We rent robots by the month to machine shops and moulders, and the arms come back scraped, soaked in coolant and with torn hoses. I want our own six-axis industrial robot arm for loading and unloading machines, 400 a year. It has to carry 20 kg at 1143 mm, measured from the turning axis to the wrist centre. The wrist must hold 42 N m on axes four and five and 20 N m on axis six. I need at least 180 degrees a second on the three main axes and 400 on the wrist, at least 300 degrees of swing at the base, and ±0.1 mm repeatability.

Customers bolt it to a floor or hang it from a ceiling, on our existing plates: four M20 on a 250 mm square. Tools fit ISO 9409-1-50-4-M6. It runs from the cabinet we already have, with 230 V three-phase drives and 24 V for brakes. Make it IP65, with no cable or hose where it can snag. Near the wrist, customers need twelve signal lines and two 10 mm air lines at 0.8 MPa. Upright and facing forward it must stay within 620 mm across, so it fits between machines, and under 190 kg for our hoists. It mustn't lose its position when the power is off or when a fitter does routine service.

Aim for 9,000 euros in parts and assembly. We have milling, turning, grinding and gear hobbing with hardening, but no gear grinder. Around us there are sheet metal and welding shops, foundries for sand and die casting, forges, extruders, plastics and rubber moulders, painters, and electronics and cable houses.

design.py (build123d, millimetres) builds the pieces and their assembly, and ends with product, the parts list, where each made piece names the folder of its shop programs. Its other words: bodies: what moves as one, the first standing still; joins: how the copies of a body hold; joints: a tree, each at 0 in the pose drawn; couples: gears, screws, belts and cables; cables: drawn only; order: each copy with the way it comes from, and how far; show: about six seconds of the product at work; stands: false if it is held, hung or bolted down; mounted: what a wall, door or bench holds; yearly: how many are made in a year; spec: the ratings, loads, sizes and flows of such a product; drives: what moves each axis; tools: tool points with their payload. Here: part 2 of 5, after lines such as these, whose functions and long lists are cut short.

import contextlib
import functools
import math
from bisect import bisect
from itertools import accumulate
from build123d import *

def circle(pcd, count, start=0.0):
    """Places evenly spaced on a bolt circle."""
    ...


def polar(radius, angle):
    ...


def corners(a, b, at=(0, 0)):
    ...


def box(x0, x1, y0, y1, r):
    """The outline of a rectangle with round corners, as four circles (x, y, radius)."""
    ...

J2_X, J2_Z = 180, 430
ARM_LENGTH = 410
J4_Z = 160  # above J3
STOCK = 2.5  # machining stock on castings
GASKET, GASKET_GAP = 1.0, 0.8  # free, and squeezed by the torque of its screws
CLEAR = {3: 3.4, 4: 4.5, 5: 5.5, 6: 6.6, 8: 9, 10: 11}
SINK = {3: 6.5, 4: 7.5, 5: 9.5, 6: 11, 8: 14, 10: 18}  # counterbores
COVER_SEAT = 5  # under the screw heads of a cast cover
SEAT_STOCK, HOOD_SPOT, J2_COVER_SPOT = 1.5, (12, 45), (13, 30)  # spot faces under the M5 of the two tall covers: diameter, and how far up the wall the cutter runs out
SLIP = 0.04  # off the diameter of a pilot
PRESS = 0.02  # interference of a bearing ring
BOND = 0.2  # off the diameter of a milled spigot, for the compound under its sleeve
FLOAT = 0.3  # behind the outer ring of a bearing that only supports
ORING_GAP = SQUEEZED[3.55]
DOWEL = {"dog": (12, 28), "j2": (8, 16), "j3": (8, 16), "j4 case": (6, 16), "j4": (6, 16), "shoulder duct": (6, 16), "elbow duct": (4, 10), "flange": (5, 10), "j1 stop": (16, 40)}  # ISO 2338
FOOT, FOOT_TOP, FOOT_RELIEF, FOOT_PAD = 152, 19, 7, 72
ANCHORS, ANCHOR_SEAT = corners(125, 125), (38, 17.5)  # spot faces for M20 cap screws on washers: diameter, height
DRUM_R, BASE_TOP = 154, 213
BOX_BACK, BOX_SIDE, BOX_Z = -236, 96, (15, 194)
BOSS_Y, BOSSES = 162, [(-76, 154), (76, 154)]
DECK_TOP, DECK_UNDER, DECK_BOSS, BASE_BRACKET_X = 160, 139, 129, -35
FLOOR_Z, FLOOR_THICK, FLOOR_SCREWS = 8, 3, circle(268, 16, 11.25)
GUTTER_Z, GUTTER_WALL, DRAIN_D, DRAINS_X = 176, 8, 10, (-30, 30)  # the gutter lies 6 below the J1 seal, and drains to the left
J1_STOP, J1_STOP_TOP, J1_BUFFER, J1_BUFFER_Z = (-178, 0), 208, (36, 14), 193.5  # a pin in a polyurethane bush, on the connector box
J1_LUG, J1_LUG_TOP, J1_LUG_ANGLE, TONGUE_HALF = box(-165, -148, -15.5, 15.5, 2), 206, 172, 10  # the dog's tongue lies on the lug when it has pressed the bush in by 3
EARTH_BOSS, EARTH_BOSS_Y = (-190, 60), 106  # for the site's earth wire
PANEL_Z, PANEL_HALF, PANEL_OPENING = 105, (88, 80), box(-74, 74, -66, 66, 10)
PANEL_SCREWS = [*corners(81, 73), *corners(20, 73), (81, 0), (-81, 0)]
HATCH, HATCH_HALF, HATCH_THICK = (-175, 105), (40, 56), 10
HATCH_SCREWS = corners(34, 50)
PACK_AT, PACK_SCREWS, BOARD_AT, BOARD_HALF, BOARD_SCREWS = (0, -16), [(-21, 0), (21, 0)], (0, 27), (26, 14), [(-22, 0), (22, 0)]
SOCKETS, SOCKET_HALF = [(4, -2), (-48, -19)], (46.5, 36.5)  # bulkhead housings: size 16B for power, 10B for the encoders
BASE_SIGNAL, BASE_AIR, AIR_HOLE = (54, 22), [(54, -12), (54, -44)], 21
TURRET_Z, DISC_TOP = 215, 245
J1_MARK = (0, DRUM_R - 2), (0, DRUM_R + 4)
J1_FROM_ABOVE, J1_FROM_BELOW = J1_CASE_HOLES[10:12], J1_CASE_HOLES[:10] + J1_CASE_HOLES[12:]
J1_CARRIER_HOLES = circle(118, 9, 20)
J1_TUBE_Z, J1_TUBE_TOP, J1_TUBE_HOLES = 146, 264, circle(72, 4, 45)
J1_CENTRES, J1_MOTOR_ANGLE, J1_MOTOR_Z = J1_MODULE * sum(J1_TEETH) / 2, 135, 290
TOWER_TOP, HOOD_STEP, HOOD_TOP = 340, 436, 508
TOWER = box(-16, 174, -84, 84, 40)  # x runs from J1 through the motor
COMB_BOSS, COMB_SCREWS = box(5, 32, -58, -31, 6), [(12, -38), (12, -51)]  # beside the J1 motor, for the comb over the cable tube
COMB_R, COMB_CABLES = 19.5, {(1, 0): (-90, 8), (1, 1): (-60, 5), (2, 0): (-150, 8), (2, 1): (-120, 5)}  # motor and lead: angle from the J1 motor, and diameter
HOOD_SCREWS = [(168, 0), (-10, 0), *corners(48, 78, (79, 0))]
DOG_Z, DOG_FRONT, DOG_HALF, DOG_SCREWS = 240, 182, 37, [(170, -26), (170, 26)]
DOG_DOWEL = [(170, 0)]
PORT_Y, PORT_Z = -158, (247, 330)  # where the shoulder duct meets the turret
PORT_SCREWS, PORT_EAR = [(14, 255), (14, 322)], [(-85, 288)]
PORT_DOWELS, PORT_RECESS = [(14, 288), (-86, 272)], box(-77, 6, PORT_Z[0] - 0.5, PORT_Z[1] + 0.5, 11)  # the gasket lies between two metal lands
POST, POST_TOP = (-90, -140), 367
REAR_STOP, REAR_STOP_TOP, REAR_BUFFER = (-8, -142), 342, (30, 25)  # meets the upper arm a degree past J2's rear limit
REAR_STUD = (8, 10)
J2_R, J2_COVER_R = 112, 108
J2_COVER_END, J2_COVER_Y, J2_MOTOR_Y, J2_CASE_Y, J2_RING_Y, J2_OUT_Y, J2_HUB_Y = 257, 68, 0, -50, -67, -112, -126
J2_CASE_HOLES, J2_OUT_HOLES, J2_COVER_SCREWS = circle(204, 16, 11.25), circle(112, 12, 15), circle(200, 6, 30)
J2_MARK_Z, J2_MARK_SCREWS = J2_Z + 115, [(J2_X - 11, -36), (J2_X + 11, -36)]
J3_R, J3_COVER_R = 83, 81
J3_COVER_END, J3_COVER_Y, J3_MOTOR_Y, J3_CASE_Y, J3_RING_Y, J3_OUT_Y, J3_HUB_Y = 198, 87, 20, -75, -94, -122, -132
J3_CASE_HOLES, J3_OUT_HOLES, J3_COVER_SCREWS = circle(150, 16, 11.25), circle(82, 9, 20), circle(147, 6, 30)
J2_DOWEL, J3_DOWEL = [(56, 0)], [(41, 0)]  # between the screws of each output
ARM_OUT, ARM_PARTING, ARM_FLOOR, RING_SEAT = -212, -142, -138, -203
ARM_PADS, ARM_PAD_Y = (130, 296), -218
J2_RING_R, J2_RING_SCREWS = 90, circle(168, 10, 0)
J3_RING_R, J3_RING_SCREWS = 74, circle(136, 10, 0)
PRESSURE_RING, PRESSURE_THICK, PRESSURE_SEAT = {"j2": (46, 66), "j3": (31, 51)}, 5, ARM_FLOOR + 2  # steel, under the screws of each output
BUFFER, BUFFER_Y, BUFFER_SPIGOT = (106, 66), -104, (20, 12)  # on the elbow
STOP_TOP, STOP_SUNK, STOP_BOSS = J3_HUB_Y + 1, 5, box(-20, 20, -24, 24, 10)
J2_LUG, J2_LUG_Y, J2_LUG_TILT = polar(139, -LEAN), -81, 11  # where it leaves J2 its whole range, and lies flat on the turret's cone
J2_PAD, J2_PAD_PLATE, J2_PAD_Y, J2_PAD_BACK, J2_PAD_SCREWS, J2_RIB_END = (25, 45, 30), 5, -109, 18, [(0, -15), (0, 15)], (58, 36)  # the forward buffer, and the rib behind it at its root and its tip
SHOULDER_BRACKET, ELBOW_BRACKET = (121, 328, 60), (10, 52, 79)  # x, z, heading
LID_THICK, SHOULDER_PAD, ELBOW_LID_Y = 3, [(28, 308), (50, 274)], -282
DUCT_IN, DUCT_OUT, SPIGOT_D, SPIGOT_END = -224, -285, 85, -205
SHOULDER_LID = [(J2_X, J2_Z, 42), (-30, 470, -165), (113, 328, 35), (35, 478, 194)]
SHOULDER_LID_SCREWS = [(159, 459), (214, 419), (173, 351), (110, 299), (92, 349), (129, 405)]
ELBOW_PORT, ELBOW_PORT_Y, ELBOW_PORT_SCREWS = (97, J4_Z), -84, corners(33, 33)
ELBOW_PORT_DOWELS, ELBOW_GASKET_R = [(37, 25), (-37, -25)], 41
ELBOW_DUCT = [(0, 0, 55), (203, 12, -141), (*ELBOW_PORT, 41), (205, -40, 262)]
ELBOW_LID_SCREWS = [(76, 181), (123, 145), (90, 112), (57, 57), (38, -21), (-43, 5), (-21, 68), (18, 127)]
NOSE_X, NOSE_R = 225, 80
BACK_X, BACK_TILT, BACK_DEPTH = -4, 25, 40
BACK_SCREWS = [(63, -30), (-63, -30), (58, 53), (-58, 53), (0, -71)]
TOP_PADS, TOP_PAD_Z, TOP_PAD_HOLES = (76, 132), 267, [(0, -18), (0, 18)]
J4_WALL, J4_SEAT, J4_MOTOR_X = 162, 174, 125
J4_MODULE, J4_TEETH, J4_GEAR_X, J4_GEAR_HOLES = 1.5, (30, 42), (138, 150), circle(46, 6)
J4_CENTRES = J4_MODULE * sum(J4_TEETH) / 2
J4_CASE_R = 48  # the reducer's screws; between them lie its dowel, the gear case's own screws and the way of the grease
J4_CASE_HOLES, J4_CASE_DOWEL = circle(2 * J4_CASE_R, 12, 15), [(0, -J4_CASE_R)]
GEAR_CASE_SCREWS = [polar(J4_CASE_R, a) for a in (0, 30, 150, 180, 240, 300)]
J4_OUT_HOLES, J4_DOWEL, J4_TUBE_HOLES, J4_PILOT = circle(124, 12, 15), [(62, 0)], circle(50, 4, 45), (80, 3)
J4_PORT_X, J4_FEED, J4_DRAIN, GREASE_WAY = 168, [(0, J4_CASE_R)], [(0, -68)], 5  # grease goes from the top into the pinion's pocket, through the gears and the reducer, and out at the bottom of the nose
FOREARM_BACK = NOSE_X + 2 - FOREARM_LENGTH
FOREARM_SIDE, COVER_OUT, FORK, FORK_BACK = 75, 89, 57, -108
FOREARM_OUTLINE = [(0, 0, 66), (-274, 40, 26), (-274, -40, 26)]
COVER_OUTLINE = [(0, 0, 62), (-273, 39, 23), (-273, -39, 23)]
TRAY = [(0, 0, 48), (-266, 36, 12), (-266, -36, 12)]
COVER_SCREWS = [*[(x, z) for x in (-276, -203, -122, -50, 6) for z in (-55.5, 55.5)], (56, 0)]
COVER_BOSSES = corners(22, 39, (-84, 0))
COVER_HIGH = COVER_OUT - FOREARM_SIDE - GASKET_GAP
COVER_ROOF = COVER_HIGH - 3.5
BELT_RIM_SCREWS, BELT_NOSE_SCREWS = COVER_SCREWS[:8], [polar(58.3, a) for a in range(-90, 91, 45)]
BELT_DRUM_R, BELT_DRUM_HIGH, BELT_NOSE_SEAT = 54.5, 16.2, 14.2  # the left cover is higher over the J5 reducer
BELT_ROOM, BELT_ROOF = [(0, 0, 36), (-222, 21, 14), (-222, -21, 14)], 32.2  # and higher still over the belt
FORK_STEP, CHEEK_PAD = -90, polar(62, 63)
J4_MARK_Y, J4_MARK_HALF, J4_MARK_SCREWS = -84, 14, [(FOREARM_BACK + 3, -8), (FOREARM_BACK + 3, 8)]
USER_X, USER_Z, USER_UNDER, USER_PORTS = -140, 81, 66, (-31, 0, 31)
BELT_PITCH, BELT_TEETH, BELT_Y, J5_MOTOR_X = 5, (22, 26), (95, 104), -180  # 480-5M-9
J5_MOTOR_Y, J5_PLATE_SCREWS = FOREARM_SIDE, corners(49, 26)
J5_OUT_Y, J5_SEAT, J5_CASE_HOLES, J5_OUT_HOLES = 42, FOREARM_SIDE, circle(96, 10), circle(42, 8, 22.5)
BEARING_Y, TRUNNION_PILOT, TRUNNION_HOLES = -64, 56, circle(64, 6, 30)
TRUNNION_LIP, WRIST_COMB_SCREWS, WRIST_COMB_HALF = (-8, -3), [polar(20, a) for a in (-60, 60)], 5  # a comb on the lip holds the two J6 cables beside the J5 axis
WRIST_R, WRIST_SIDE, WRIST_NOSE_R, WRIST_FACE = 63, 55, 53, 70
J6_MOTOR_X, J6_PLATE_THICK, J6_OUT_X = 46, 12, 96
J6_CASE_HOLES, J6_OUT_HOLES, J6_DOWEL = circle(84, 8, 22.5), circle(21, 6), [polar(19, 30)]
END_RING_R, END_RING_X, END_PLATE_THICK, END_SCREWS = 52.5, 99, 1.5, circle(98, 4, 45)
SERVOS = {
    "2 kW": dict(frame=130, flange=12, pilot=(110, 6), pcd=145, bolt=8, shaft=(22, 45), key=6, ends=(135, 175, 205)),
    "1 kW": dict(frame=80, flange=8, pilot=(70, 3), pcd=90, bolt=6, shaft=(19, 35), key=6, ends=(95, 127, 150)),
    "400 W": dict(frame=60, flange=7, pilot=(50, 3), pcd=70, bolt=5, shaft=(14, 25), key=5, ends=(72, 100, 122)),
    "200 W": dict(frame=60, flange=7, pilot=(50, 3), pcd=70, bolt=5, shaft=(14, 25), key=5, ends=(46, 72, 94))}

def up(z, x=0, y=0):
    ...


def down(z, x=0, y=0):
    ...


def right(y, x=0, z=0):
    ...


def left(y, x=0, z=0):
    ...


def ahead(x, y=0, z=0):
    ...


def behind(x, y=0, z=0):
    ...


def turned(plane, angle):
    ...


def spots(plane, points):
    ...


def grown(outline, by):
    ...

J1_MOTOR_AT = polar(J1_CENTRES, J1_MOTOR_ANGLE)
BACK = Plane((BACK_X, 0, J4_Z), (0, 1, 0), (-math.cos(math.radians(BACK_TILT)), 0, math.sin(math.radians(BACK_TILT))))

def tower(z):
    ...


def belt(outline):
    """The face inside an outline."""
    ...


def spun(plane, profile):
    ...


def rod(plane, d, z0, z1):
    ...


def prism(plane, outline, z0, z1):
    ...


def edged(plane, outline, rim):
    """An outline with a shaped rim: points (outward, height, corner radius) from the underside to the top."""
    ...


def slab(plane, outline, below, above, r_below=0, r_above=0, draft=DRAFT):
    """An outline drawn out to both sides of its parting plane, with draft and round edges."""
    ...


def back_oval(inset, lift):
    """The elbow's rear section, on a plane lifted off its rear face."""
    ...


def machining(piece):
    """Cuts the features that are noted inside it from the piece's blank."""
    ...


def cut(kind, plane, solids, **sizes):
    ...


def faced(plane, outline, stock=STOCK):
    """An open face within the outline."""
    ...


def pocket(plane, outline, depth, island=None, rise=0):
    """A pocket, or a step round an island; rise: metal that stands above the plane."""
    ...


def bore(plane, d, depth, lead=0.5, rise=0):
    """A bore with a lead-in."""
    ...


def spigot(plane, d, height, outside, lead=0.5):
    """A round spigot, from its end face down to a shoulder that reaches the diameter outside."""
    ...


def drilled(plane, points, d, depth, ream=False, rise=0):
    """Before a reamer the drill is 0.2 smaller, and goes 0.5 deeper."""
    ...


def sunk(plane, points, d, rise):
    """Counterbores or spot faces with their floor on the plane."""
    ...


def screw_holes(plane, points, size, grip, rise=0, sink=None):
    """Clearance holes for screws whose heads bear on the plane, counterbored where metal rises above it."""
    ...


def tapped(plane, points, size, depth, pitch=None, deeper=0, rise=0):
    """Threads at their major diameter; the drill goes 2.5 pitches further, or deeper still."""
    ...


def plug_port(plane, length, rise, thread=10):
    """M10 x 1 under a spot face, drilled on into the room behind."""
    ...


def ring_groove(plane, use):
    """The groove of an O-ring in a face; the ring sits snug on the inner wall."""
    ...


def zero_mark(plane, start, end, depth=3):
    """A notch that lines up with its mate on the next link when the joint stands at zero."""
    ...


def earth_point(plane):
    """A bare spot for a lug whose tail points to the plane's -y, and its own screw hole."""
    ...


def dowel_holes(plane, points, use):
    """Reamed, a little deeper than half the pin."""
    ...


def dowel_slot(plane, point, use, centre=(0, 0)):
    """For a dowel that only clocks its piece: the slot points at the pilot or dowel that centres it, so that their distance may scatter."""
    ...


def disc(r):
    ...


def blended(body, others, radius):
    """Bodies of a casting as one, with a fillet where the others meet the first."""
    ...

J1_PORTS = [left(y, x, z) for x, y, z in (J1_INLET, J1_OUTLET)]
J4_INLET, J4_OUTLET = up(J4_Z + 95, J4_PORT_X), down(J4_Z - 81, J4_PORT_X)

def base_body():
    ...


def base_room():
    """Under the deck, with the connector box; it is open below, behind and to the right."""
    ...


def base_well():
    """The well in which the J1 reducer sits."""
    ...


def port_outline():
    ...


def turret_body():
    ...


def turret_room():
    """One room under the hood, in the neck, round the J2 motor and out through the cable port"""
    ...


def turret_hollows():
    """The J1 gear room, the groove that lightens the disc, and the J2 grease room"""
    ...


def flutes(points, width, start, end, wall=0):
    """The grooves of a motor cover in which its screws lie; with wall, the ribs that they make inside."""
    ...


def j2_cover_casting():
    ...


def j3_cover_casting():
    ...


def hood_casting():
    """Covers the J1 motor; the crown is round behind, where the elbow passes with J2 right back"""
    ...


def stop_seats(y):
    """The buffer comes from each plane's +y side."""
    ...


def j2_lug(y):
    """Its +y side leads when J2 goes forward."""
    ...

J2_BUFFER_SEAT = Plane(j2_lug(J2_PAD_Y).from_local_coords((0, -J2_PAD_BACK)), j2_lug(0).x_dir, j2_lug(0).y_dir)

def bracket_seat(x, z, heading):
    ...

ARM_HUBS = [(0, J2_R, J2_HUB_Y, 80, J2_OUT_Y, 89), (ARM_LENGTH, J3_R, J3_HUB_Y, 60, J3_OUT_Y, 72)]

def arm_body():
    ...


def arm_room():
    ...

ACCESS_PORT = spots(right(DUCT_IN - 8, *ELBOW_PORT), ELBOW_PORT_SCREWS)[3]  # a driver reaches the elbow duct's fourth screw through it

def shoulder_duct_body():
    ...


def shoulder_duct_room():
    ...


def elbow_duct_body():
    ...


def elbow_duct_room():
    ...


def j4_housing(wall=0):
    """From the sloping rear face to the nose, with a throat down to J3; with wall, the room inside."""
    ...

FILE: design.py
@functools.cache
def elbow_body():
    barrel = spun(turned(left(0), 100), [(0, -110), (J3_R + 0.4, -110), (J3_COVER_R - 0.3, 120), (0, 120)])
    port = slab(right(-30, *ELBOW_PORT), box(-45, 45, -45, 45, 11), 0, -30 - ELBOW_PORT_Y + STOCK)
    boss = spun(right(BUFFER_Y, *BUFFER), [(0, -70), (19, -70), (17, STOCK), (0, STOCK)])
    pads = [slab(right(0, x), box(-13, 13, 238, TOP_PAD_Z + STOCK, 7), 29, 29, 5, 5) for x in TOP_PADS]  # for the user's equipment
    with BuildPart() as elbow:
        add(blended(blended(j4_housing().solid(), [barrel], 8), [port, boss, *pads], 4))
        add([rod(right(J3_CASE_Y - STOCK), 200, 0, 50), rod(left(J3_COVER_Y + STOCK), 200, 0, 50)], mode=Mode.SUBTRACT)
        add(slab(right(-70), box(NOSE_X - 13, NOSE_X + 2, J4_Z - J4_MARK_HALF, J4_Z + J4_MARK_HALF, 1.5), 0, 16))  # for the J4 zero mark
    return elbow.part.solid()


@functools.cache
def elbow_room():
    """Round the J3 motor, up the throat, and behind the J4 wall"""
    with BuildPart() as room:
        add(j4_housing(6))
        add([rod(ahead(J4_WALL - STOCK, 0, J4_Z), 300, 0, 90), rod(left(0), 2 * J3_R - 3, -90, -42)], mode=Mode.SUBTRACT)
        add(spun(left(0), [(0, -44), (77, -44, 4), (76, 75, 3), (66, 75), (66, J3_COVER_Y + STOCK), (0, J3_COVER_Y + STOCK)]))
        add(spun(left(0), [(0, -50), (74, -50), (44, -26, 10), (44, 2, 4), (53, 4, 3), (53, J3_MOTOR_Y + STOCK), (0, J3_MOTOR_Y + STOCK)]), mode=Mode.SUBTRACT)
        add(rod(right(ELBOW_PORT_Y, *ELBOW_PORT), 66, -24, STOCK))
        add(Solid.make_loft([back_oval(10.5, STOCK), back_oval(10.5, -14)]))
        # bosses keep the screw holes blind
        add([rod(p, 13, -14, STOCK + 1) for p in spots(BACK, BACK_SCREWS)], mode=Mode.SUBTRACT)
        add([rod(p, 14, -15.5, 0) for p in spots(right(ELBOW_PORT_Y, *ELBOW_PORT), ELBOW_PORT_SCREWS)], mode=Mode.SUBTRACT)
        add([rod(p, 14, -16, 0) for x in TOP_PADS for p in spots(up(TOP_PAD_Z, x), TOP_PAD_HOLES)], mode=Mode.SUBTRACT)
        add(rod(right(BUFFER_Y, *BUFFER), 16, -42, 0), mode=Mode.SUBTRACT)
        add([rod(port, 28, -6, 14) for port in (J4_INLET, J4_OUTLET)], mode=Mode.SUBTRACT)  # metal round the spot faces of the grease plugs
    return room.part.solid()


@functools.cache
def elbow_hollows():
    """The J3 grease room and the nose that takes the J4 reducer"""
    grease = spun(left(0), [(0, J3_CASE_Y - STOCK), (63, J3_CASE_Y - STOCK), (63, -61), (58, -61), (58, -53, 5), (37, -34, 10), (37, 4), (32.5, 9),
                            (32.5, J3_MOTOR_Y + STOCK + 1), (0, J3_MOTOR_Y + STOCK + 1)])
    nose = spun(ahead(0, 0, J4_Z), [(0, J4_WALL - STOCK - 1), (37, J4_WALL - STOCK - 1), (37, J4_SEAT + STOCK), (70.5, J4_SEAT + STOCK), (70.5, NOSE_X + STOCK), (0, NOSE_X + STOCK)])
    return grease, nose


@functools.cache
def back_cover_casting():
    """Drawn on its rim: z points out of the elbow's rear face."""
    shape = lambda rows: Solid.make_loft([back_oval(inset, lift) for inset, lift in rows]).transform_shape(BACK.forward_transform)
    edge = lambda wall: [(wall + 2 + (14 - wall) * (1 - math.cos(a)), BACK_DEPTH - 14 + (14 - wall) * math.sin(a)) for a in (0.15, 0.5, 0.85, 1.2)]
    notch = lambda wall, low: [g for x, y in BACK_SCREWS for g in flutes([(x, -y)], 10, low, BACK_DEPTH, wall)]
    return (shape([(0, -STOCK), (0.5, 7), (1.2, 17), *edge(0)]).cut(*notch(0, COVER_SEAT)).solid(),
            shape([(4, -STOCK - 1), (4.5, 7), (5.2, 17), *edge(4)]).cut(*notch(4, -STOCK - 2)).solid())


@functools.cache
def forearm_body():
    side, back = FOREARM_SIDE + STOCK, FOREARM_BACK - STOCK
    with BuildPart() as forearm:
        add(edged(right(0), FOREARM_OUTLINE, [(-4, -side, 0), (-1.1, -40, 300), (0, 0, 0), (-1.1, 40, 300), (-4, side, 0)]))
        add(spun(ahead(0), [(0, back), (NOSE_R - 1, back), (NOSE_R - 1, back + 14, 10), (69, back + 50, 150), (59, back + 135), (0, back + 135)]))
        add(slab(right(0, USER_X), box(-19, 19, 55, USER_Z + STOCK, 7), 56, 56, 4, 4))
        add(slab(right(-70), box(FOREARM_BACK - 1, FOREARM_BACK + 6.4, -J4_MARK_HALF, J4_MARK_HALF, 2), 0, 16))  # for the J4 zero plate
        add(spun(right(1 - FORK, *CHEEK_PAD), [(0, 0), (5.5, 0), (5, 13, 3), (0, 13)]))
        add(fork_gap(), mode=Mode.SUBTRACT)
    return forearm.part.solid()


def fork_gap():
    """The back of the fork stands a little proud of the cheeks."""
    gap = lambda half: prism(up(0), box(FORK_BACK, 100, -half, half, 30), -90, 90)
    return gap(FORK - 1.5).fuse(gap(FORK).split(ahead(FORK_STEP), Keep.TOP)).solid()


@functools.cache
def forearm_room():
    """The motor's room, the trays in both cheeks and the hole through the left cheek"""
    side = FOREARM_SIDE + STOCK
    inner = box(FOREARM_BACK + 16, FORK_BACK - 7, -58, 58, 14)
    with BuildPart() as room:
        add(slab(right(0), inner, 62, 62, 5, 5, draft=0))
        add([spun(p, [(0, 0), (8, 0), (7.5, 21, 2), (0, 21)]) for p in spots(ahead(FOREARM_BACK), J4_OUT_HOLES)], mode=Mode.SUBTRACT)  # bosses keep the screw holes blind
        add(prism(right(0), box(-278, FORK_BACK - 7, -48, 48, 12), 40, side))
        add(prism(right(0), TRAY, -BEARING_Y, side).cut(rod(right(0), 106, 0, 90)))
        add(prism(left(0), box(-112, -60, -44, 44, 12), 66, side))
        add(prism(left(0, J5_MOTOR_X), box(-38, 38, -34, 34, 8), 40, side))
        add([rod(left(0), 81, FORK - 1, side), rod(behind(FOREARM_BACK), 66, -20, STOCK)])
        add(slab(right(0, USER_X), box(-15, 15, 40, USER_UNDER, 2.5), 48, 48, 2, 2, draft=0))  # its walls keep the air elbows from turning
    return room.part


def cover_shell():
    """What both covers of the forearm share, drawn on the rim with z outward."""
    return edged(up(0), COVER_OUTLINE, [(0, -1.5, 0), (-0.3, 6, 6), (-11, COVER_HIGH, 14)]), edged(up(0), TRAY, [(0.4, -2.5, 0), (-0.2, COVER_ROOF, 3)])


@functools.cache
def side_cover_casting():
    (body, room), high = cover_shell(), COVER_HIGH
    return (blended(body, [spun(p, [(0, -2), (7.5, -2), (5.5, 4, 1), (0, 4)]) for p in spots(up(high), COVER_BOSSES)], 2),
            room.cut(*(spun(p, [(0, 0), (5.5, 0, 1), (6.2, 6), (0, 6)]) for p in spots(up(high - 8), COVER_BOSSES))).solid())


@functools.cache
def belt_cover_casting():
    body, room = cover_shell()
    drum = spun(up(0), [(0, 1), (61.6, 1), (61.3, BELT_DRUM_HIGH, 2), (0, BELT_DRUM_HIGH)])
    drum_room = spun(up(0), [(0, -2.5), (BELT_DRUM_R - 1.6, -2.5), (BELT_DRUM_R - 2, BELT_DRUM_HIGH - 5, 2), (0, BELT_DRUM_HIGH - 5)])
    return (body.fuse(drum, edged(up(0), BELT_ROOM, [(4.5, 8, 0), (3.5, BELT_ROOF + 3.5, 8)])).solid(),
            room.fuse(drum_room, edged(up(0), BELT_ROOM, [(1, 5, 0), (0, BELT_ROOF, 4.5)])).solid())


@functools.cache
def wrist_body():
    side, face = WRIST_SIDE + STOCK, WRIST_FACE + STOCK
    barrel = spun(left(0), [(0, -1.5 * side), (WRIST_R - 1.8, -1.5 * side), (WRIST_R, 0), (WRIST_R - 1.8, 1.5 * side), (0, 1.5 * side)])
    with BuildPart() as wrist:
        add(blended(barrel, [rod(ahead(0), 2 * WRIST_NOSE_R, 0, face)], 5))
        add([rod(way, 200, 0, side) for way in (left(side), right(-side))], mode=Mode.SUBTRACT)
    return wrist.part.solid()


@functools.cache
def wrist_room():
    """Takes the J6 motor, with a channel for its plugs"""
    face = WRIST_FACE + STOCK
    with BuildPart() as room:
        add(spun(left(0), [(0, -39), (55, -39, 6), (55, 32, 6), (0, 32)]).split(behind(30), Keep.TOP))
        add([prism(ahead(0), box(-33, 33, -33, 33, 8), -30, face), prism(ahead(0), box(-42, -20, -11, 11, 3), -45, face)])
        add([rod(ahead(0), 88, J6_MOTOR_X + STOCK, face), rod(right(0), TRUNNION_PILOT - 2 * STOCK, 30, WRIST_SIDE + STOCK)])
    return room.part.solid()


def motor_holes(size):
    return circle(SERVOS[size]["pcd"], 4, 45)


@functools.cache
def base_casting():
    return base_body().cut(base_room(), base_well()).solid()


@functools.cache
def turret_casting():
    return turret_body().cut(turret_room().fuse(*turret_hollows())).solid()


@functools.cache
def arm_casting():
    return arm_body().cut(arm_room()).solid()


@functools.cache
def shoulder_duct_casting():
    return shoulder_duct_body().cut(shoulder_duct_room()).solid()


@functools.cache
def elbow_duct_casting():
    return elbow_duct_body().cut(elbow_duct_room()).solid()


@functools.cache
def elbow_casting():
    return elbow_body().cut(elbow_room().fuse(*elbow_hollows())).solid()


@functools.cache
def forearm_casting():
    return forearm_body().cut(forearm_room(), rod(right(0), 84, FORK - 1, 90)).solid()


@functools.cache
def wrist_casting():
    return wrist_body().cut(wrist_room()).solid()


# ================================================================ the links
EARTH_SEATS = [turned(down(DECK_UNDER, *polar(59, 160)), -70), right(PRESSURE_SEAT, 0, 10)]  # in the base and in the upper arm


def make_base():
    with BuildPart() as base, machining(base):
        add(base_casting())
        # feet, four floor bolts, two dowels, and the seat of the floor plate
        faced(down(0), box(-FOOT - 2, FOOT + 2, -FOOT - 2, FOOT + 2, 20))
        bore(down(0), 286, FLOOR_Z, lead=0)
        drilled(down(0), ANCHORS, 22, FOOT_TOP + 1)
        sunk(up(ANCHOR_SEAT[1]), ANCHORS, ANCHOR_SEAT[0], FOOT_TOP - ANCHOR_SEAT[1])
        drilled(down(0), [(136, 92), (-136, -92)], 8, 12, ream=True)
        tapped(down(FLOOR_Z), FLOOR_SCREWS, 4, 7.3)
        screw_holes(down(DECK_UNDER + 1), J1_CARRIER_HOLES, 10, DECK_TOP - DECK_UNDER + 2, rise=3)
        # under the deck: the harness's bracket and the earth lug
        faced(down(DECK_BOSS), disc(48))
        bore(down(DECK_BOSS), 55, 9, lead=2)
        tapped(down(DECK_BOSS, BASE_BRACKET_X), BRACKET["base"]["holes"], 4, 6.5)
        earth_point(EARTH_SEATS[0])
        # the well: shaft seal, carrier face and pilot, cable tube
        faced(up(BASE_TOP), disc(DRUM_R + 2))
        faced(up(182), disc(116))
        bore(up(182), 210, 13, lead=1)
        bore(up(169), 188, 169 - DECK_TOP, lead=0)
        bore(up(DECK_TOP), 90, DECK_TOP - J1_TUBE_Z)
        bore(up(J1_TUBE_Z), 55, 10)
        tapped(up(J1_TUBE_Z), J1_TUBE_HOLES, 4, 8.2)
        for use in ("j1 carrier inner", "j1 carrier outer"):
            ring_groove(up(DECK_TOP), use)
        zero_mark(up(BASE_TOP), *J1_MARK)
        # the stop: a seat for the bush, its pin, and a land on each side of the lug
        pocket(up(J1_LUG_TOP, *J1_STOP), disc(J1_BUFFER[0] / 2 + 1), J1_LUG_TOP - J1_BUFFER_Z)
        drilled(up(J1_BUFFER_Z), [J1_STOP], DOWEL["j1 stop"][0], J1_BUFFER_Z - J1_STOP_TOP + DOWEL["j1 stop"][1], ream=True)
        for way in (1, -1):
            pocket(turned(up(J1_LUG_TOP), way * J1_LUG_ANGLE), box(DRUM_R + 0.2, 176, -TONGUE_HALF, TONGUE_HALF, 2.5), J1_LUG_TOP - BOX_Z[1] - 1)
        # on the left, the gutter's drains, the grease outlet and the earth terminal
        drilled(left(DRUM_R), [(x, GUTTER_Z + DRAIN_D / 2 - 0.5) for x in DRAINS_X], DRAIN_D, 22)
        plug_port(J1_PORTS[1], 61, 2)
        faced(left(EARTH_BOSS_Y, *EARTH_BOSS), disc(14))
        tapped(left(EARTH_BOSS_Y), [EARTH_BOSS], 6, 11.5)
        # connector plate, battery cover, bosses
        faced(behind(BOX_BACK), box(-BOX_SIDE - 2, BOX_SIDE + 2, BOX_Z[0] - 1, BOX_Z[1] + 2, 6), stock=5)
        tapped(behind(BOX_BACK, 0, PANEL_Z), PANEL_SCREWS, 4, 8.3)
        faced(right(-BOX_SIDE, *HATCH), box(-43, 43, -59, 59, 10))
        tapped(right(-BOX_SIDE, *HATCH), HATCH_SCREWS, 4, 6.5)
        for side in (right(-BOSS_Y), left(BOSS_Y)):
            for boss in spots(side, BOSSES):
                faced(boss, disc(16))
            tapped(side, BOSSES, 12, 20)
    return base.part


CASE_SEAT, J2_SEAT_DEPTH = 190 + SLIP / 2, 14 + ORING_GAP  # the seats of the J1 and J2 reducers are 190 H7, drawn in the middle of their tolerance
J2_INLET = behind(J2_X - J2_R + 3, J2_CASE_Y + 25, J2_Z)  # grease; the hole stays 3.7 behind the seat of the reducer's O-ring


def make_turret():
    j2 = lambda side, y: side(y, J2_X, J2_Z)
    motor = turned(up(J1_MOTOR_Z, *J1_MOTOR_AT), J1_MOTOR_ANGLE)
    with BuildPart() as turret, machining(turret):
        add(turret_casting())
        # underside: the J1 reducer's case, the seal on the cable tube, the dog
        faced(down(TURRET_Z), disc(DRUM_R + 1.5))
        faced(down(DOG_Z), box(DRUM_R + 2, 205, -52, 52, 11))
        bore(down(TURRET_Z), CASE_SEAT, 8 + ORING_GAP, lead=1)
        bore(down(251), 68, 7, lead=0, rise=1)
        bore(down(258), 58, 4, lead=0)
        zero_mark(down(TURRET_Z), *J1_MARK)
        tapped(down(TURRET_Z), J1_FROM_BELOW, 8, 17)
        tapped(down(DOG_Z), DOG_SCREWS, 10, 17)
        dowel_holes(down(DOG_Z), DOG_DOWEL, "dog")
        # top: hood, J1 motor, cable comb, post, rear stop, zero plate
        faced(tower(TOWER_TOP), grown(TOWER, 2))
        faced(motor, box(-69, 69, -69, 69, 20))
        faced(tower(J1_MOTOR_Z), box(2, 34, -61, -28, 8))
        faced(up(POST_TOP, *POST), disc(19))
        faced(up(REAR_STOP_TOP, *REAR_STOP), disc(17))
        faced(up(J2_MARK_Z), box(J2_X - 22, J2_X + 22, -49, -21, 7))
        bore(motor, 110, 6 + ORING_GAP)
        screw_holes(up(DISC_TOP - 0.5), J1_FROM_ABOVE, 8, DISC_TOP - TURRET_Z + 1, rise=1, sink=16)
        tapped(motor, motor_holes("2 kW"), 8, 16)
        tapped(tower(TOWER_TOP), HOOD_SCREWS, 5, 7.5)
        tapped(tower(J1_MOTOR_Z), COMB_SCREWS, 4, 8.5)
        tapped(up(POST_TOP), [POST], 12, 22)
        tapped(up(REAR_STOP_TOP), [REAR_STOP], REAR_STUD[0], REAR_STUD[1] + 2)
        tapped(up(J2_MARK_Z), J2_MARK_SCREWS, 4, 8)
        # right: the J2 reducer's case and the cable port
        faced(j2(right, J2_CASE_Y), disc(J2_R + 1.5))
        faced(right(PORT_Y), grown(port_outline(), 2))
        bore(j2(right, J2_CASE_Y), CASE_SEAT, J2_SEAT_DEPTH, lead=1)
        tapped(j2(right, J2_CASE_Y), J2_CASE_HOLES, 8, 20)
        tapped(right(PORT_Y), PORT_SCREWS + PORT_EAR, 6, 14)
        dowel_holes(right(PORT_Y), PORT_DOWELS, "shoulder duct")
        # left: the J2 motor and its cover, the grease inlet of J1; behind: the grease inlet of J2
        faced(j2(left, J2_COVER_Y), disc(J2_COVER_R + 2))
        faced(j2(left, J2_MOTOR_Y), disc(88))
        bore(j2(left, J2_MOTOR_Y), 110, 22)
        ring_groove(j2(left, J2_MOTOR_Y), "j2 motor")
        tapped(j2(left, J2_MOTOR_Y), motor_holes("2 kW"), 8, 10.5)
        tapped(j2(left, J2_COVER_Y), J2_COVER_SCREWS, 5, 7.5)
        plug_port(J1_PORTS[0], 90, 2.5)
        plug_port(J2_INLET, 28, 4)
    return turret.part


def make_upper_arm():
    with BuildPart() as arm, machining(arm):
        add(arm_casting())
        # inside: each hub ends in a spigot, on whose steel sleeve the shaft seal runs
        for x, r, face, boss, out, _ in ARM_HUBS:
            faced(left(out, x), disc(boss + 5))
            spigot(left(out, x), 2 * boss - BOND, out - face, 2 * r + 4, lead=1)
            zero_mark(left(face, x), (r - 3, 0), (r + 4, 0))
        bore(left(J2_OUT_Y), 80, 7)
        bore(left(J3_OUT_Y, ARM_LENGTH), 60, 5)
        ring_groove(left(J2_OUT_Y), "j2 output")
        ring_groove(left(J3_OUT_Y, ARM_LENGTH), "j3 output")
        dowel_slot(left(J2_OUT_Y), J2_DOWEL[0], "j2")
        dowel_slot(left(J3_OUT_Y, ARM_LENGTH), J3_DOWEL[0], "j3")
        # the J3 stops stand in pockets, whose walls take the blow; the J2 buffer sits on the end of its rib
        for seat in stop_seats(STOP_TOP):
            faced(seat, grown(STOP_BOSS, 2))
            pocket(seat, grown(STOP_OUTLINE, 0.1), STOP_SUNK)
            tapped(seat.offset(-STOP_SUNK), STOP_SCREWS, 8, 19)
        pocket(j2_lug(J2_LUG_Y), box(-24, 24, J2_PAD_BACK - 24, J2_PAD_BACK, 10), J2_LUG_Y - J2_PAD_Y + J2_PAD[1] / 2 + 0.5)
        tapped(J2_BUFFER_SEAT, J2_PAD_SCREWS, 4, 12.5)
        # outside: the cable rings, the screws of both reducers, the two pads
        for x, r, screws in ((0, J2_RING_R, J2_RING_SCREWS), (ARM_LENGTH, J3_RING_R, J3_RING_SCREWS)):
            bore(right(ARM_OUT, x), 2 * r + 2, RING_SEAT - ARM_OUT, lead=0, rise=1)
            bore(right(RING_SEAT, x), 2 * r - 28, 16)
            tapped(right(RING_SEAT, x), screws, 4, 7.2)
        for joint, x, holes, out in (("j2", 0, J2_OUT_HOLES, J2_OUT_Y), ("j3", ARM_LENGTH, J3_OUT_HOLES, J3_OUT_Y)):
            inner, outer = PRESSURE_RING[joint]
            pocket(right(ARM_FLOOR, x), disc(outer + 1), PRESSURE_SEAT - ARM_FLOOR, island=disc(inner - 1))
            screw_holes(right(PRESSURE_SEAT, x), holes, 10, out - PRESSURE_SEAT)
        earth_point(EARTH_SEATS[1])
        for x in ARM_PADS:
            faced(right(ARM_PAD_Y, x), [(0, -23, 15), (0, 23, 15)], stock=1.5)
    return arm.part


def duct_seat(x, z):
    """The spigot of a duct, on whose steel sleeve the cable ring's seal runs."""
    faced(left(SPIGOT_END, x, z), disc(SPIGOT_D / 2 + 5))
    spigot(left(SPIGOT_END, x, z), SPIGOT_D - BOND, SPIGOT_END - DUCT_IN - 1, SPIGOT_D + 26, lead=1)


def bracket_holes(place):
    faced(bracket_seat(*place), [(*p, 9) for p in BRACKET["arm"]["holes"]], stock=2)
    tapped(bracket_seat(*place), BRACKET["arm"]["holes"], 4, 6)


def make_shoulder_duct():
    port, lid_seat = left(PORT_Y), right(DUCT_OUT + LID_THICK + GASKET_GAP)
    with BuildPart() as duct, machining(duct):
        add(shoulder_duct_casting())
        faced(port, box(-100, 28, PORT_Z[0] - 3, PORT_Z[1] + 3, 10))
        pocket(port, PORT_RECESS, GASKET_GAP)
        duct_seat(J2_X, J2_Z)
        pocket(right(DUCT_OUT), grown(SHOULDER_LID, 0.6), LID_THICK + GASKET_GAP, rise=1)
        bracket_holes(SHOULDER_BRACKET)
        tapped(lid_seat, SHOULDER_LID_SCREWS, 4, 7.3)
        tapped(right(DUCT_OUT - 3.5), SHOULDER_PAD, 5, 8, rise=0.5)
        screw_holes(right(PORT_Y - 70), PORT_SCREWS, 6, 71, rise=58)
        drilled(port, PORT_EAR, CLEAR[6], 11)
        drilled(port, PORT_DOWELS[1:], DOWEL["shoulder duct"][0], 11, ream=True)
        dowel_slot(port, PORT_DOWELS[0], "shoulder duct", centre=PORT_DOWELS[1])
        sunk(right(PORT_Y - 10), PORT_EAR, 12, 2)
    return duct.part


def make_elbow_duct():
    flange = left(ELBOW_PORT_Y, *ELBOW_PORT)
    with BuildPart() as duct, machining(duct):
        add(elbow_duct_casting())
        faced(flange, box(-44, 44, -44, 44, 10))
        pocket(flange, disc(ELBOW_GASKET_R), GASKET_GAP)
        duct_seat(0, 0)
        drilled(flange, ELBOW_PORT_SCREWS, CLEAR[5], 10)
        dowel_holes(flange, ELBOW_PORT_DOWELS[1:], "elbow duct")
        dowel_slot(flange, ELBOW_PORT_DOWELS[0], "elbow duct", centre=ELBOW_PORT_DOWELS[1])
        plug_port(ACCESS_PORT, 22, 2.5, thread=16)
        faced(right(ELBOW_LID_Y), grown(ELBOW_DUCT, 1), stock=2)
        bracket_holes(ELBOW_BRACKET)
        tapped(right(ELBOW_LID_Y), ELBOW_LID_SCREWS, 4, 7.3)
    return duct.part


J3_INLET = down(3 - J3_R, 0, -54)  # grease

def make_elbow_housing():
    nose = lambda x: ahead(x, 0, J4_Z)
    with BuildPart() as elbow, machining(elbow):
        add(elbow_casting())
        # right: the J3 reducer's case, the duct, the buffer
        faced(right(J3_CASE_Y), disc(92))
        faced(right(ELBOW_PORT_Y, *ELBOW_PORT), box(-47, 47, -47, 47, 11))
        faced(right(BUFFER_Y, *BUFFER), disc(19))
        bore(right(J3_CASE_Y), 132, 12 + ORING_GAP)
        tapped(right(J3_CASE_Y), J3_CASE_HOLES, 6, 15)
        tapped(right(ELBOW_PORT_Y, *ELBOW_PORT), ELBOW_PORT_SCREWS, 5, 8.5)
        dowel_holes(right(ELBOW_PORT_Y, *ELBOW_PORT), ELBOW_PORT_DOWELS, "elbow duct")
        bore(right(BUFFER_Y, *BUFFER), BUFFER_SPIGOT[0], BUFFER_SPIGOT[1] + 0.5)
        tapped(right(BUFFER_Y + BUFFER_SPIGOT[1] + 0.5), [BUFFER], 8, 21)
        # left: the J3 motor and its cover
        faced(left(J3_COVER_Y), disc(92))
        faced(left(J3_MOTOR_Y), disc(56))
        bore(left(J3_MOTOR_Y), 70, 16)
        ring_groove(left(J3_MOTOR_Y), "j3 motor")
        tapped(left(J3_MOTOR_Y), motor_holes("1 kW"), 6, 14, deeper=2)
        tapped(left(J3_COVER_Y), J3_COVER_SCREWS, 4, 7.5)
        # nose: the J4 seal and reducer, the back face for its gear case, the zero mark
        faced(nose(NOSE_X), disc(90))
        bore(nose(NOSE_X), 150, 9)
        bore(nose(NOSE_X - 9), 146, NOSE_X - 9 - J4_SEAT, lead=0)
        bore(nose(J4_SEAT), J4_PILOT[0], J4_SEAT - J4_WALL + 3)
        cut("back face", nose(J4_WALL), [rod(nose(J4_WALL), 116, -4, 0)], d=116, depth=4, hole=J4_PILOT[0])
        drilled(nose(J4_SEAT), J4_CASE_HOLES, CLEAR[6], J4_SEAT - J4_WALL + 1)
        dowel_slot(nose(J4_SEAT), J4_CASE_DOWEL[0], "j4 case")
        tapped(nose(J4_SEAT), GEAR_CASE_SCREWS, 5, J4_SEAT - J4_WALL + 2)
        drilled(nose(J4_SEAT), J4_FEED, GREASE_WAY, J4_SEAT - J4_WALL + 1)
        drilled(nose(J4_SEAT), J4_DRAIN, GREASE_WAY, 4)
        zero_mark(right(-86), (NOSE_X - 17, J4_Z), (NOSE_X + 4, J4_Z))
        # top pads, grease ports, rear face
        for x in TOP_PADS:
            faced(up(TOP_PAD_Z, x), box(-16, 16, -32, 32, 7))
            tapped(up(TOP_PAD_Z, x), TOP_PAD_HOLES, 6, 8)
        for port, length in ((J3_INLET, 25), (J4_INLET, 13), (J4_OUTLET, 16)):
            plug_port(port, length, 6)
        drilled(J4_INLET, [(0, 0)], GREASE_WAY, J4_INLET.origin.Z - J4_Z - J4_CASE_R)
        faced(BACK, box(-80, 80, -90, 116, 12))
        tapped(BACK, BACK_SCREWS, 4, 9)
    return elbow.part


def make_forearm():
    with BuildPart() as forearm, machining(forearm):
        add(forearm_casting())
        # left: cover face, J5 reducer, motor plate
        faced(left(FOREARM_SIDE), grown(FOREARM_OUTLINE, 2))
        bore(left(J5_SEAT), 86, J5_SEAT - FORK + 1)
        tapped(left(J5_SEAT), J5_CASE_HOLES, 5, 11.5)
        tapped(left(J5_MOTOR_Y, J5_MOTOR_X), J5_PLATE_SCREWS, 5, 14)
        tapped(left(FOREARM_SIDE), BELT_RIM_SCREWS, 4, 7.3)
        tapped(left(FOREARM_SIDE), BELT_NOSE_SCREWS, 3, 6)
        # right: cover face, support bearing and its seal, J4 zero plate
        faced(right(-FOREARM_SIDE), [(0, 0, 68), (-271, 42, 26), (-271, -42, 26)])
        bore(right(-FOREARM_SIDE), 95 - PRESS, FOREARM_SIDE + BEARING_Y + FLOAT)
        bore(right(BEARING_Y + FLOAT), 90, -BEARING_Y - FORK + 1)
        tapped(right(-FOREARM_SIDE), COVER_SCREWS, 4, 7.3)
        faced(right(J4_MARK_Y), box(FOREARM_BACK - 5, FOREARM_BACK + 10, -J4_MARK_HALF - 4, J4_MARK_HALF + 4, 6), stock=2)
        tapped(right(J4_MARK_Y), J4_MARK_SCREWS, 3, 5.5)
        # rear: the J4 reducer's output; top: two air outlets, the signal socket, the J5 zero mark
        faced(behind(FOREARM_BACK), disc(90))
        bore(behind(FOREARM_BACK), 80, 5)
        tapped(behind(FOREARM_BACK), J4_OUT_HOLES, 5, 13.5)
        dowel_slot(behind(FOREARM_BACK), J4_DOWEL[0], "j4")
        faced(up(USER_Z, USER_X), box(-22, 22, -59, 59, 7))
        drilled(up(USER_Z, USER_X), [(0, y) for y in USER_PORTS[::2]], AIR_HOLE, USER_Z - USER_UNDER + 1)
        tapped(up(USER_Z, USER_X), [(0, USER_PORTS[1])], 16, USER_Z - USER_UNDER + 1, pitch=1.5)
        zero_mark(up(66), (0, FORK - 3), (0, FORK + 3), 4)
    return forearm.part


def make_wrist_body():
    with BuildPart() as wrist, machining(wrist):
        add(wrist_casting())
        # left: the J5 reducer's output
        faced(left(WRIST_SIDE), disc(WRIST_R + 4))
        bore(left(WRIST_SIDE), 87.5, WRIST_SIDE - J5_OUT_Y - 3, lead=1)
        bore(left(J5_OUT_Y + 3), 64, 3)
        bore(left(J5_OUT_Y), 24, 11)
        zero_mark(left(WRIST_SIDE), (0, WRIST_R - 4), (0, WRIST_R + 4))
        drilled(left(J5_OUT_Y), J5_OUT_HOLES, CLEAR[8], 12)
        # right: the trunnion, and through its bore the seat of the reducer's screws
        faced(right(-WRIST_SIDE), disc(WRIST_R + 4))
        bore(right(-WRIST_SIDE), TRUNNION_PILOT, 23)
        bore(right(J5_OUT_Y - 10), TRUNNION_PILOT, 4, lead=0)
        tapped(right(-WRIST_SIDE), TRUNNION_HOLES, 4, 10)
        # nose: the J6 motor plate and reducer
        faced(ahead(WRIST_FACE), disc(WRIST_NOSE_R + 2))
        bore(ahead(WRIST_FACE), 93, WRIST_FACE - J6_MOTOR_X)
        tapped(ahead(J6_MOTOR_X), J6_CASE_HOLES, 4, 10.2)
    return wrist.part


# ================================================================ covers and lids
def hollowed(body, room):
    add(body)
    add(room, mode=Mode.SUBTRACT)


def cast_cover(casting, rim, screws, size):
    """Faces the rim of a cast cover, and drills its screw holes from there."""
    hollowed(*casting)
    faced(down(0), rim)
    drilled(down(0), screws, CLEAR[size], COVER_SEAT + 0.5)


def make_j1_hood():
    with BuildPart() as hood, machining(hood):
        cast_cover(hood_casting(), grown(TOWER, 2), HOOD_SCREWS, 5)
        sunk(up(COVER_SEAT), HOOD_SCREWS, *HOOD_SPOT)
    return hood.part


def make_j2_cover():
    with BuildPart() as cover, machining(cover):
        cast_cover(j2_cover_casting(), disc(J2_COVER_R + 2), J2_COVER_SCREWS, 5)
        sunk(up(COVER_SEAT), J2_COVER_SCREWS, *J2_COVER_SPOT)
    return cover.part


def make_j3_cover():
    with BuildPart() as cover, machining(cover):
        cast_cover(j3_cover_casting(), disc(J3_COVER_R + 2), J3_COVER_SCREWS, 4)
    return cover.part


def make_j4_cover():
    with BuildPart() as cover, machining(cover):
        cast_cover(back_cover_casting(), box(-80, 80, -115, 81, 40), [(x, -y) for x, y in BACK_SCREWS], 4)
    return cover.part


def notched_screw_holes(screws):
    """Each head sits in a notch that runs out through the rim of a forearm cover."""
    for x, y in screws:
        out = (x, y + math.copysign(8, y)) if y else (x + 8, y)
        pocket(up(COVER_HIGH), [(x, y, 4.2), (*out, 4.2)], COVER_HIGH - COVER_SEAT)
    screw_holes(up(COVER_SEAT), screws, 4, COVER_SEAT + 1)


def make_forearm_cover():
    with BuildPart() as cover, machining(cover):
        hollowed(*side_cover_casting())
        faced(down(0), grown(COVER_OUTLINE, 2), stock=1.5)
        notched_screw_holes(COVER_SCREWS)
        tapped(up(COVER_HIGH + 4), COVER_BOSSES, 5, 7, rise=0.5)
    return cover.part


def make_belt_cover():
    with BuildPart() as cover, machining(cover):
        hollowed(*belt_cover_casting())
        faced(down(0), grown(COVER_OUTLINE, 2), stock=1.5)
        bore(down(0), 2 * BELT_DRUM_R, BELT_DRUM_HIGH - 3.5, lead=0)  # round the reducer's flange
        notched_screw_holes(BELT_RIM_SCREWS)
        screw_holes(up(BELT_NOSE_SEAT), BELT_NOSE_SCREWS, 3, BELT_NOSE_SEAT + 1, rise=BELT_DRUM_HIGH - BELT_NOSE_SEAT)
    return cover.part


def plate(outline, thick, holes=(), windows=()):
    """A flat piece from z = 0 up; holes are (places, diameter)."""
    add(Solid.extrude(outline if isinstance(outline, Face) else belt(outline), (0, 0, thick)))
    add([rod(p, d, 0, thick) for places, d in holes for p in spots(up(0), places)] + [prism(up(0), w, 0, thick) for w in windows], mode=Mode.SUBTRACT)


def make_shoulder_lid():
    with BuildPart() as lid:
        plate(SHOULDER_LID, LID_THICK, [(SHOULDER_LID_SCREWS, CLEAR[4])])
    return lid.part


ELBOW_LID = grown(ELBOW_DUCT, -4.5)


def make_elbow_lid():
    with BuildPart() as lid, machining(lid):
        plate(ELBOW_LID, LID_THICK, [(ELBOW_LID_SCREWS, CLEAR[4])])
        cut("round edge", up(LID_THICK), [prism(up(0), grown(ELBOW_LID, 1), 1, LID_THICK + 1).cut(edged(up(0), ELBOW_LID, [(0, 0, 0), (0, LID_THICK, 2)]))], outline=ELBOW_LID, r=2)
    return lid.part


def shifted(points, by):
    return [(x + by[0], y + by[1], *rest) for x, y, *rest in points]


HATCH_OUTLINE = box(-HATCH_HALF[0], HATCH_HALF[0], -HATCH_HALF[1], HATCH_HALF[1], 5)
PANEL_OUTLINE, PANEL_THICK = box(-PANEL_HALF[0], PANEL_HALF[0], -PANEL_HALF[1], PANEL_HALF[1], 7), 4


def socket_outline(half, width, beyond, r):
    """Of a bulkhead housing whose body is twice half long."""
    return box(-width / 2, width / 2, -half - beyond, half + beyond, r)


SOCKET_SCREWS = {half: corners(16, half + 5) for half in SOCKET_HALF}
SOCKET_HOLES = [p for at, half in zip(SOCKETS, SOCKET_HALF) for p in shifted(SOCKET_SCREWS[half], at)]


def make_battery_cover():
    """Carries the cells and their board on its inner face, z = 0."""
    with BuildPart() as cover, machining(cover):
        plate(HATCH_OUTLINE, HATCH_THICK)
        screw_holes(up(HATCH_THICK), HATCH_SCREWS, 4, HATCH_THICK)
        tapped(down(0), shifted(PACK_SCREWS, PACK_AT) + shifted(BOARD_SCREWS, BOARD_AT), 3, 7)
    return cover.part


def make_connector_plate():
    """x to the robot's left, y up; z = 0 is the outer face"""
    with BuildPart() as panel, machining(panel):
        plate(PANEL_OUTLINE, PANEL_THICK, [(PANEL_SCREWS, CLEAR[4]), (BASE_AIR, AIR_HOLE)],
              [shifted(socket_outline(half, 35, -4, 2), at) for at, half in zip(SOCKETS, SOCKET_HALF)])
        tapped(up(PANEL_THICK), SOCKET_HOLES, 4, PANEL_THICK + 1)
        tapped(up(PANEL_THICK), [BASE_SIGNAL], 16, PANEL_THICK + 1, pitch=1.5)
    return panel.part


def make_floor_plate():
    with BuildPart() as floor:
        plate(disc(142), FLOOR_THICK, [(FLOOR_SCREWS, CLEAR[4])])
    return floor.part


def make_pressure_ring(joint):
    """Spreads the force of a reducer's output screws over the aluminium of the upper arm"""
    inner, outer = PRESSURE_RING[joint]
    with BuildPart() as ring:
        plate(disc(outer), PRESSURE_THICK, [(J2_OUT_HOLES if joint == "j2" else J3_OUT_HOLES, CLEAR[10])], [disc(inner)])
    return ring.part


ZERO_PLATE_THICK, J4_MARK_THICK = 3, 1.5


def make_zero_plate():
    """Its notch meets the one in the upper arm's hub when J2 stands at zero."""
    with BuildPart() as mark:
        plate(box(J2_X - 19, J2_X + 19, J2_HUB_Y + 4, -27, 3), ZERO_PLATE_THICK, [(J2_MARK_SCREWS, CLEAR[4])], [[(J2_X, J2_HUB_Y, 1.5), (J2_X, J2_HUB_Y + 12, 1.5)]])
    return mark.part


def make_j4_zero_plate():
    """Its notch meets the one in the elbow's nose when J4 stands at zero."""
    with BuildPart() as mark:
        plate(box(FOREARM_BACK - 0.5, FOREARM_BACK + 6.5, -J4_MARK_HALF, J4_MARK_HALF, 1), J4_MARK_THICK, [(J4_MARK_SCREWS, CLEAR[3])], [[(FOREARM_BACK - 2, 0, 1.5), (FOREARM_BACK + 2.5, 0, 1.5)]])
    return mark.part


J5_PLATE_THICK = 5


def make_j5_motor_plate():
    """Slides in its slots to tension the belt"""
    with BuildPart() as slide, machining(slide):
        plate(box(-59, 59, -37, 37, 8), J5_PLATE_THICK, windows=[[(x - 2, y, 2.75), (x + 2, y, 2.75)] for x, y in J5_PLATE_SCREWS])
        bore(up(J5_PLATE_THICK), 50, J5_PLATE_THICK + 1, lead=0)
        tapped(up(J5_PLATE_THICK), motor_holes("400 W"), 5, J5_PLATE_THICK + 1)
    return slide.part


BRACKET = {  # notch: its radius, and the height of its centre
    "arm": dict(thick=2, foot=(-10, 18), foot_half=14, half=26, notch=(19, 26), holes=[(0, 0), (12, 0)]),
    "base": dict(thick=3, foot=(-44, 6), foot_half=20, half=34, notch=(24, 49), holes=[(0, -10), (0, 10)])}


def make_cable_bracket(size):
    """A fork in which the harness is tied; its foot lies on z = 0"""
    t, (x0, x1), narrow, half, (notch, middle), holes = BRACKET[size].values()
    r, high = t, middle + 7.5
    with BuildPart() as bracket:
        with BuildSketch(Plane.XZ):
            with BuildLine():
                FilletPolyline((x1, 0), (x0, 0), (x0, high), radius=r + t)
                FilletPolyline((x1, t), (x0 + t, t), (x0 + t, high), radius=r)
                Line((x1, 0), (x1, t))
                Line((x0, high), (x0 + t, high))
            make_face()
        extrude(amount=half, both=True)
        add(prism(ahead(x0), [(0, middle, notch), (0, high + 20, notch)], -1, t + 1), mode=Mode.SUBTRACT)
        add([rod(p, 3, -1, t + 1) for p in spots(ahead(x0), corners((notch + half) / 2, 5, (0, middle - 2)))], mode=Mode.SUBTRACT)  # for the ties
        add([prism(up(0), box(x0 + t + r + 3, x1 + 5, y0, y1, 1), -1, t + 1) for y0, y1 in ((narrow, half + 5), (-half - 5, -narrow))], mode=Mode.SUBTRACT)
        add([rod(p, CLEAR[4], -1, t + 1) for p in spots(up(0), holes)], mode=Mode.SUBTRACT)
    return bracket.part


TURRET_COMB_THICK, WRIST_COMB_THICK, TIE_HOLE = 3, 2, 3


def make_turret_comb():
    """The cables of the J1 and J2 motors are tied into its notches, so that J1 twists them below it and not at their plugs"""
    ties = [polar(25, a) for a in range(-165, -44, 30)]
    with BuildPart() as comb:
        plate([(*ties[4], 5), (*ties[0], 5), (*ties[1], 5), (*COMB_SCREWS[1], 6)], TURRET_COMB_THICK, [(COMB_SCREWS, CLEAR[4]), (ties, TIE_HOLE)],
              [disc(COMB_R), *([(*polar(COMB_R, angle), d / 2 + 0.2)] for angle, d in COMB_CABLES.values())])
    return comb.part


def make_wrist_comb():
    """The two J6 cables are tied into the corners of its notch, and turn with the wrist from here to their plugs"""
    half, ties = WRIST_COMB_HALF + 3.2, [(-2, 12), (-2, -12)]
    with BuildPart() as comb:
        plate([*((*p, 3.7) for p in WRIST_COMB_SCREWS), *((*p, 4) for p in ties)], WRIST_COMB_THICK, [(WRIST_COMB_SCREWS, CLEAR[3]), (ties, TIE_HOLE)], [box(-12, 3.2, -half, half, 3)])
    return comb.part


# gaskets: outline, screws and their size, opening
def gasket_shapes():
    ring = lambda r, screws, size, inner: (disc(r), screws, size, disc(inner))
    return {
        "floor": ring(142, FLOOR_SCREWS, 4, 125), "j2": ring(J2_COVER_R - 0.5, J2_COVER_SCREWS, 5, 92), "j3": ring(J3_COVER_R - 0.5, J3_COVER_SCREWS, 4, 67),
        "wrist": ring(END_RING_R, [], 4, 46.3), "end": ring(END_RING_R, END_SCREWS, 3, 36.5),
        "panel": (PANEL_OUTLINE, PANEL_SCREWS, 4, PANEL_OPENING), "hatch": (HATCH_OUTLINE, HATCH_SCREWS, 4, box(-29, 29, -46, 46, 10)),
        "hood": (grown(TOWER, 0.2), HOOD_SCREWS, 5, grown(TOWER, -13)), "forearm": (COVER_OUTLINE, COVER_SCREWS, 4, grown(TRAY, 2.2)),
        "shoulder_lid": (SHOULDER_LID, SHOULDER_LID_SCREWS, 4, grown(SHOULDER_LID, -12)), "elbow_lid": (ELBOW_LID, ELBOW_LID_SCREWS, 4, grown(ELBOW_DUCT, -17.5)),
        "turret_port": (grown(PORT_RECESS, -0.5), [], 6, box(-68, -14, 255, 322, 14)),
        "elbow_port": ring(ELBOW_GASKET_R - 0.5, [], 5, 34.5)}


def make_gasket(name):
    with BuildPart() as gasket:
        if name == "j4":
            rim = lambda inset: Face(back_oval(inset, 0)).transform_shape(BACK.forward_transform)
            screws = [(x, -y) for x, y in BACK_SCREWS]
            plate(rim(0.5), GASKET, [(screws, CLEAR[4])])
            add(Solid.extrude(rim(10.5), (0, 0, GASKET)).cut(*[rod(p, 13, -1, 2) for p in spots(up(0), screws)]), mode=Mode.SUBTRACT)
        elif name == "belt":
            plate(COVER_OUTLINE, GASKET, [(BELT_RIM_SCREWS, CLEAR[4]), (BELT_NOSE_SCREWS, CLEAR[3])], [grown(TRAY, 2.2), disc(BELT_DRUM_R)])
        else:
            outline, screws, size, opening = gasket_shapes()[name]
            plate(outline, GASKET, [(screws, CLEAR[size])], [opening])
    return gasket.part


def make_battery_board():
    """Joins two pack plugs through diodes and feeds the six encoders"""
    with BuildPart() as board:
        plate(box(-BOARD_HALF[0], BOARD_HALF[0], -BOARD_HALF[1], BOARD_HALF[1], 2), 1.6, [(BOARD_SCREWS, 3.2)])
    return board.part


# ================================================================ milled blocks
DOG_BACK, DOG_UNDER, DOG_TIP = DRUM_R + 3, 219, 197
DOG_OUTLINE = box(DOG_BACK, DOG_FRONT, -DOG_HALF, DOG_HALF, 3)


def make_j1_dog():
    """Its tongue meets the bush on the connector box past either end of J1's range, and then the lug beside it; the dowel takes the blow."""
    with BuildPart() as dog, machining(dog):
        add(prism(up(0), DOG_OUTLINE, DOG_TIP, DOG_Z))
        for y0, y1 in ((TONGUE_HALF, 60), (-60, -TONGUE_HALF)):
            pocket(down(DOG_TIP), box(DOG_BACK - 15, DOG_FRONT + 15, y0, y1, 8), DOG_UNDER - DOG_TIP)
        screw_holes(down(DOG_UNDER), DOG_SCREWS, 10, DOG_Z - DOG_UNDER)
        dowel_holes(up(DOG_Z), DOG_DOWEL, "dog")
    return dog.part


STOP_OUTLINE, STOP_HIGH, STOP_SEAT, STOP_SCREWS = box(-14, 14, -18, 18, 4.5), 27, 18, [(0, -9), (0, 9)]


def make_j3_stop():
    with BuildPart() as stop, machining(stop):
        add(prism(up(0), STOP_OUTLINE, 0, STOP_HIGH))
        screw_holes(up(STOP_SEAT), STOP_SCREWS, 8, STOP_SEAT, rise=STOP_HIGH - STOP_SEAT)
    return stop.part


GEAR_CASE = [(0, 0, 56), *((y, J4_CENTRES + z, 6.5) for y, z in motor_holes("400 W")[:2])]
GEAR_CASE_SEAT = J4_WALL - 20


def make_j4_gear_case():
    """Holds the J4 motor and the grease round its gears; on the J4 axis"""
    (pilot, high), motor = J4_PILOT, behind(J4_MOTOR_X, 0, J4_CENTRES)
    with BuildPart() as case, machining(case):
        add(prism(ahead(0), GEAR_CASE, J4_MOTOR_X, J4_WALL + high))
        # the pilot shares the reducer's bore, and so sets the gears' centres and the seal
        spigot(ahead(J4_WALL + high), pilot - 2 * SLIP, high, 190, lead=0.8)
        pocket(ahead(J4_WALL), box(-80, 80, -80, 115, 10), 4, island=disc(56.5))
        bore(ahead(J4_WALL + high), 68, J4_WALL + high - J4_GEAR_X[0] + 4)
        bore(ahead(J4_GEAR_X[0] - 4), 47, 7)
        bore(ahead(J4_MOTOR_X + 2), 38, 3, lead=0)
        sunk(ahead(J4_WALL - 6.5), J4_CASE_HOLES, SINK[6], 6.5)  # over the heads of the reducer's screws
        drilled(ahead(J4_WALL), J4_FEED, GREASE_WAY, J4_WALL - J4_GEAR_X[1])
        bore(motor, 50, J4_GEAR_X[1] + 1.5 - J4_MOTOR_X)
        ring_groove(motor, "j4 motor")
        tapped(motor, motor_holes("400 W"), 5, 11)
        screw_holes(behind(GEAR_CASE_SEAT), GEAR_CASE_SCREWS, 5, J4_WALL - GEAR_CASE_SEAT, rise=GEAR_CASE_SEAT - J4_MOTOR_X)
    return case.part


# ================================================================ turned pieces: half sections (r, z, corner) about z
def seal_ring(r, step, length, inner, seal, seal_width):
    """Covers the screws of a reducer's case and carries the shaft seal; z runs from the case toward the arm."""
    return [(inner, 0, -0.5), (r, 0, -0.5), (r, step), (r - 0.6, step + 1), (r - 0.6, length, -1.5), (seal, length, -0.8),
            *([(seal, length - seal_width), (inner, length - seal_width)] if seal > inner else [])]
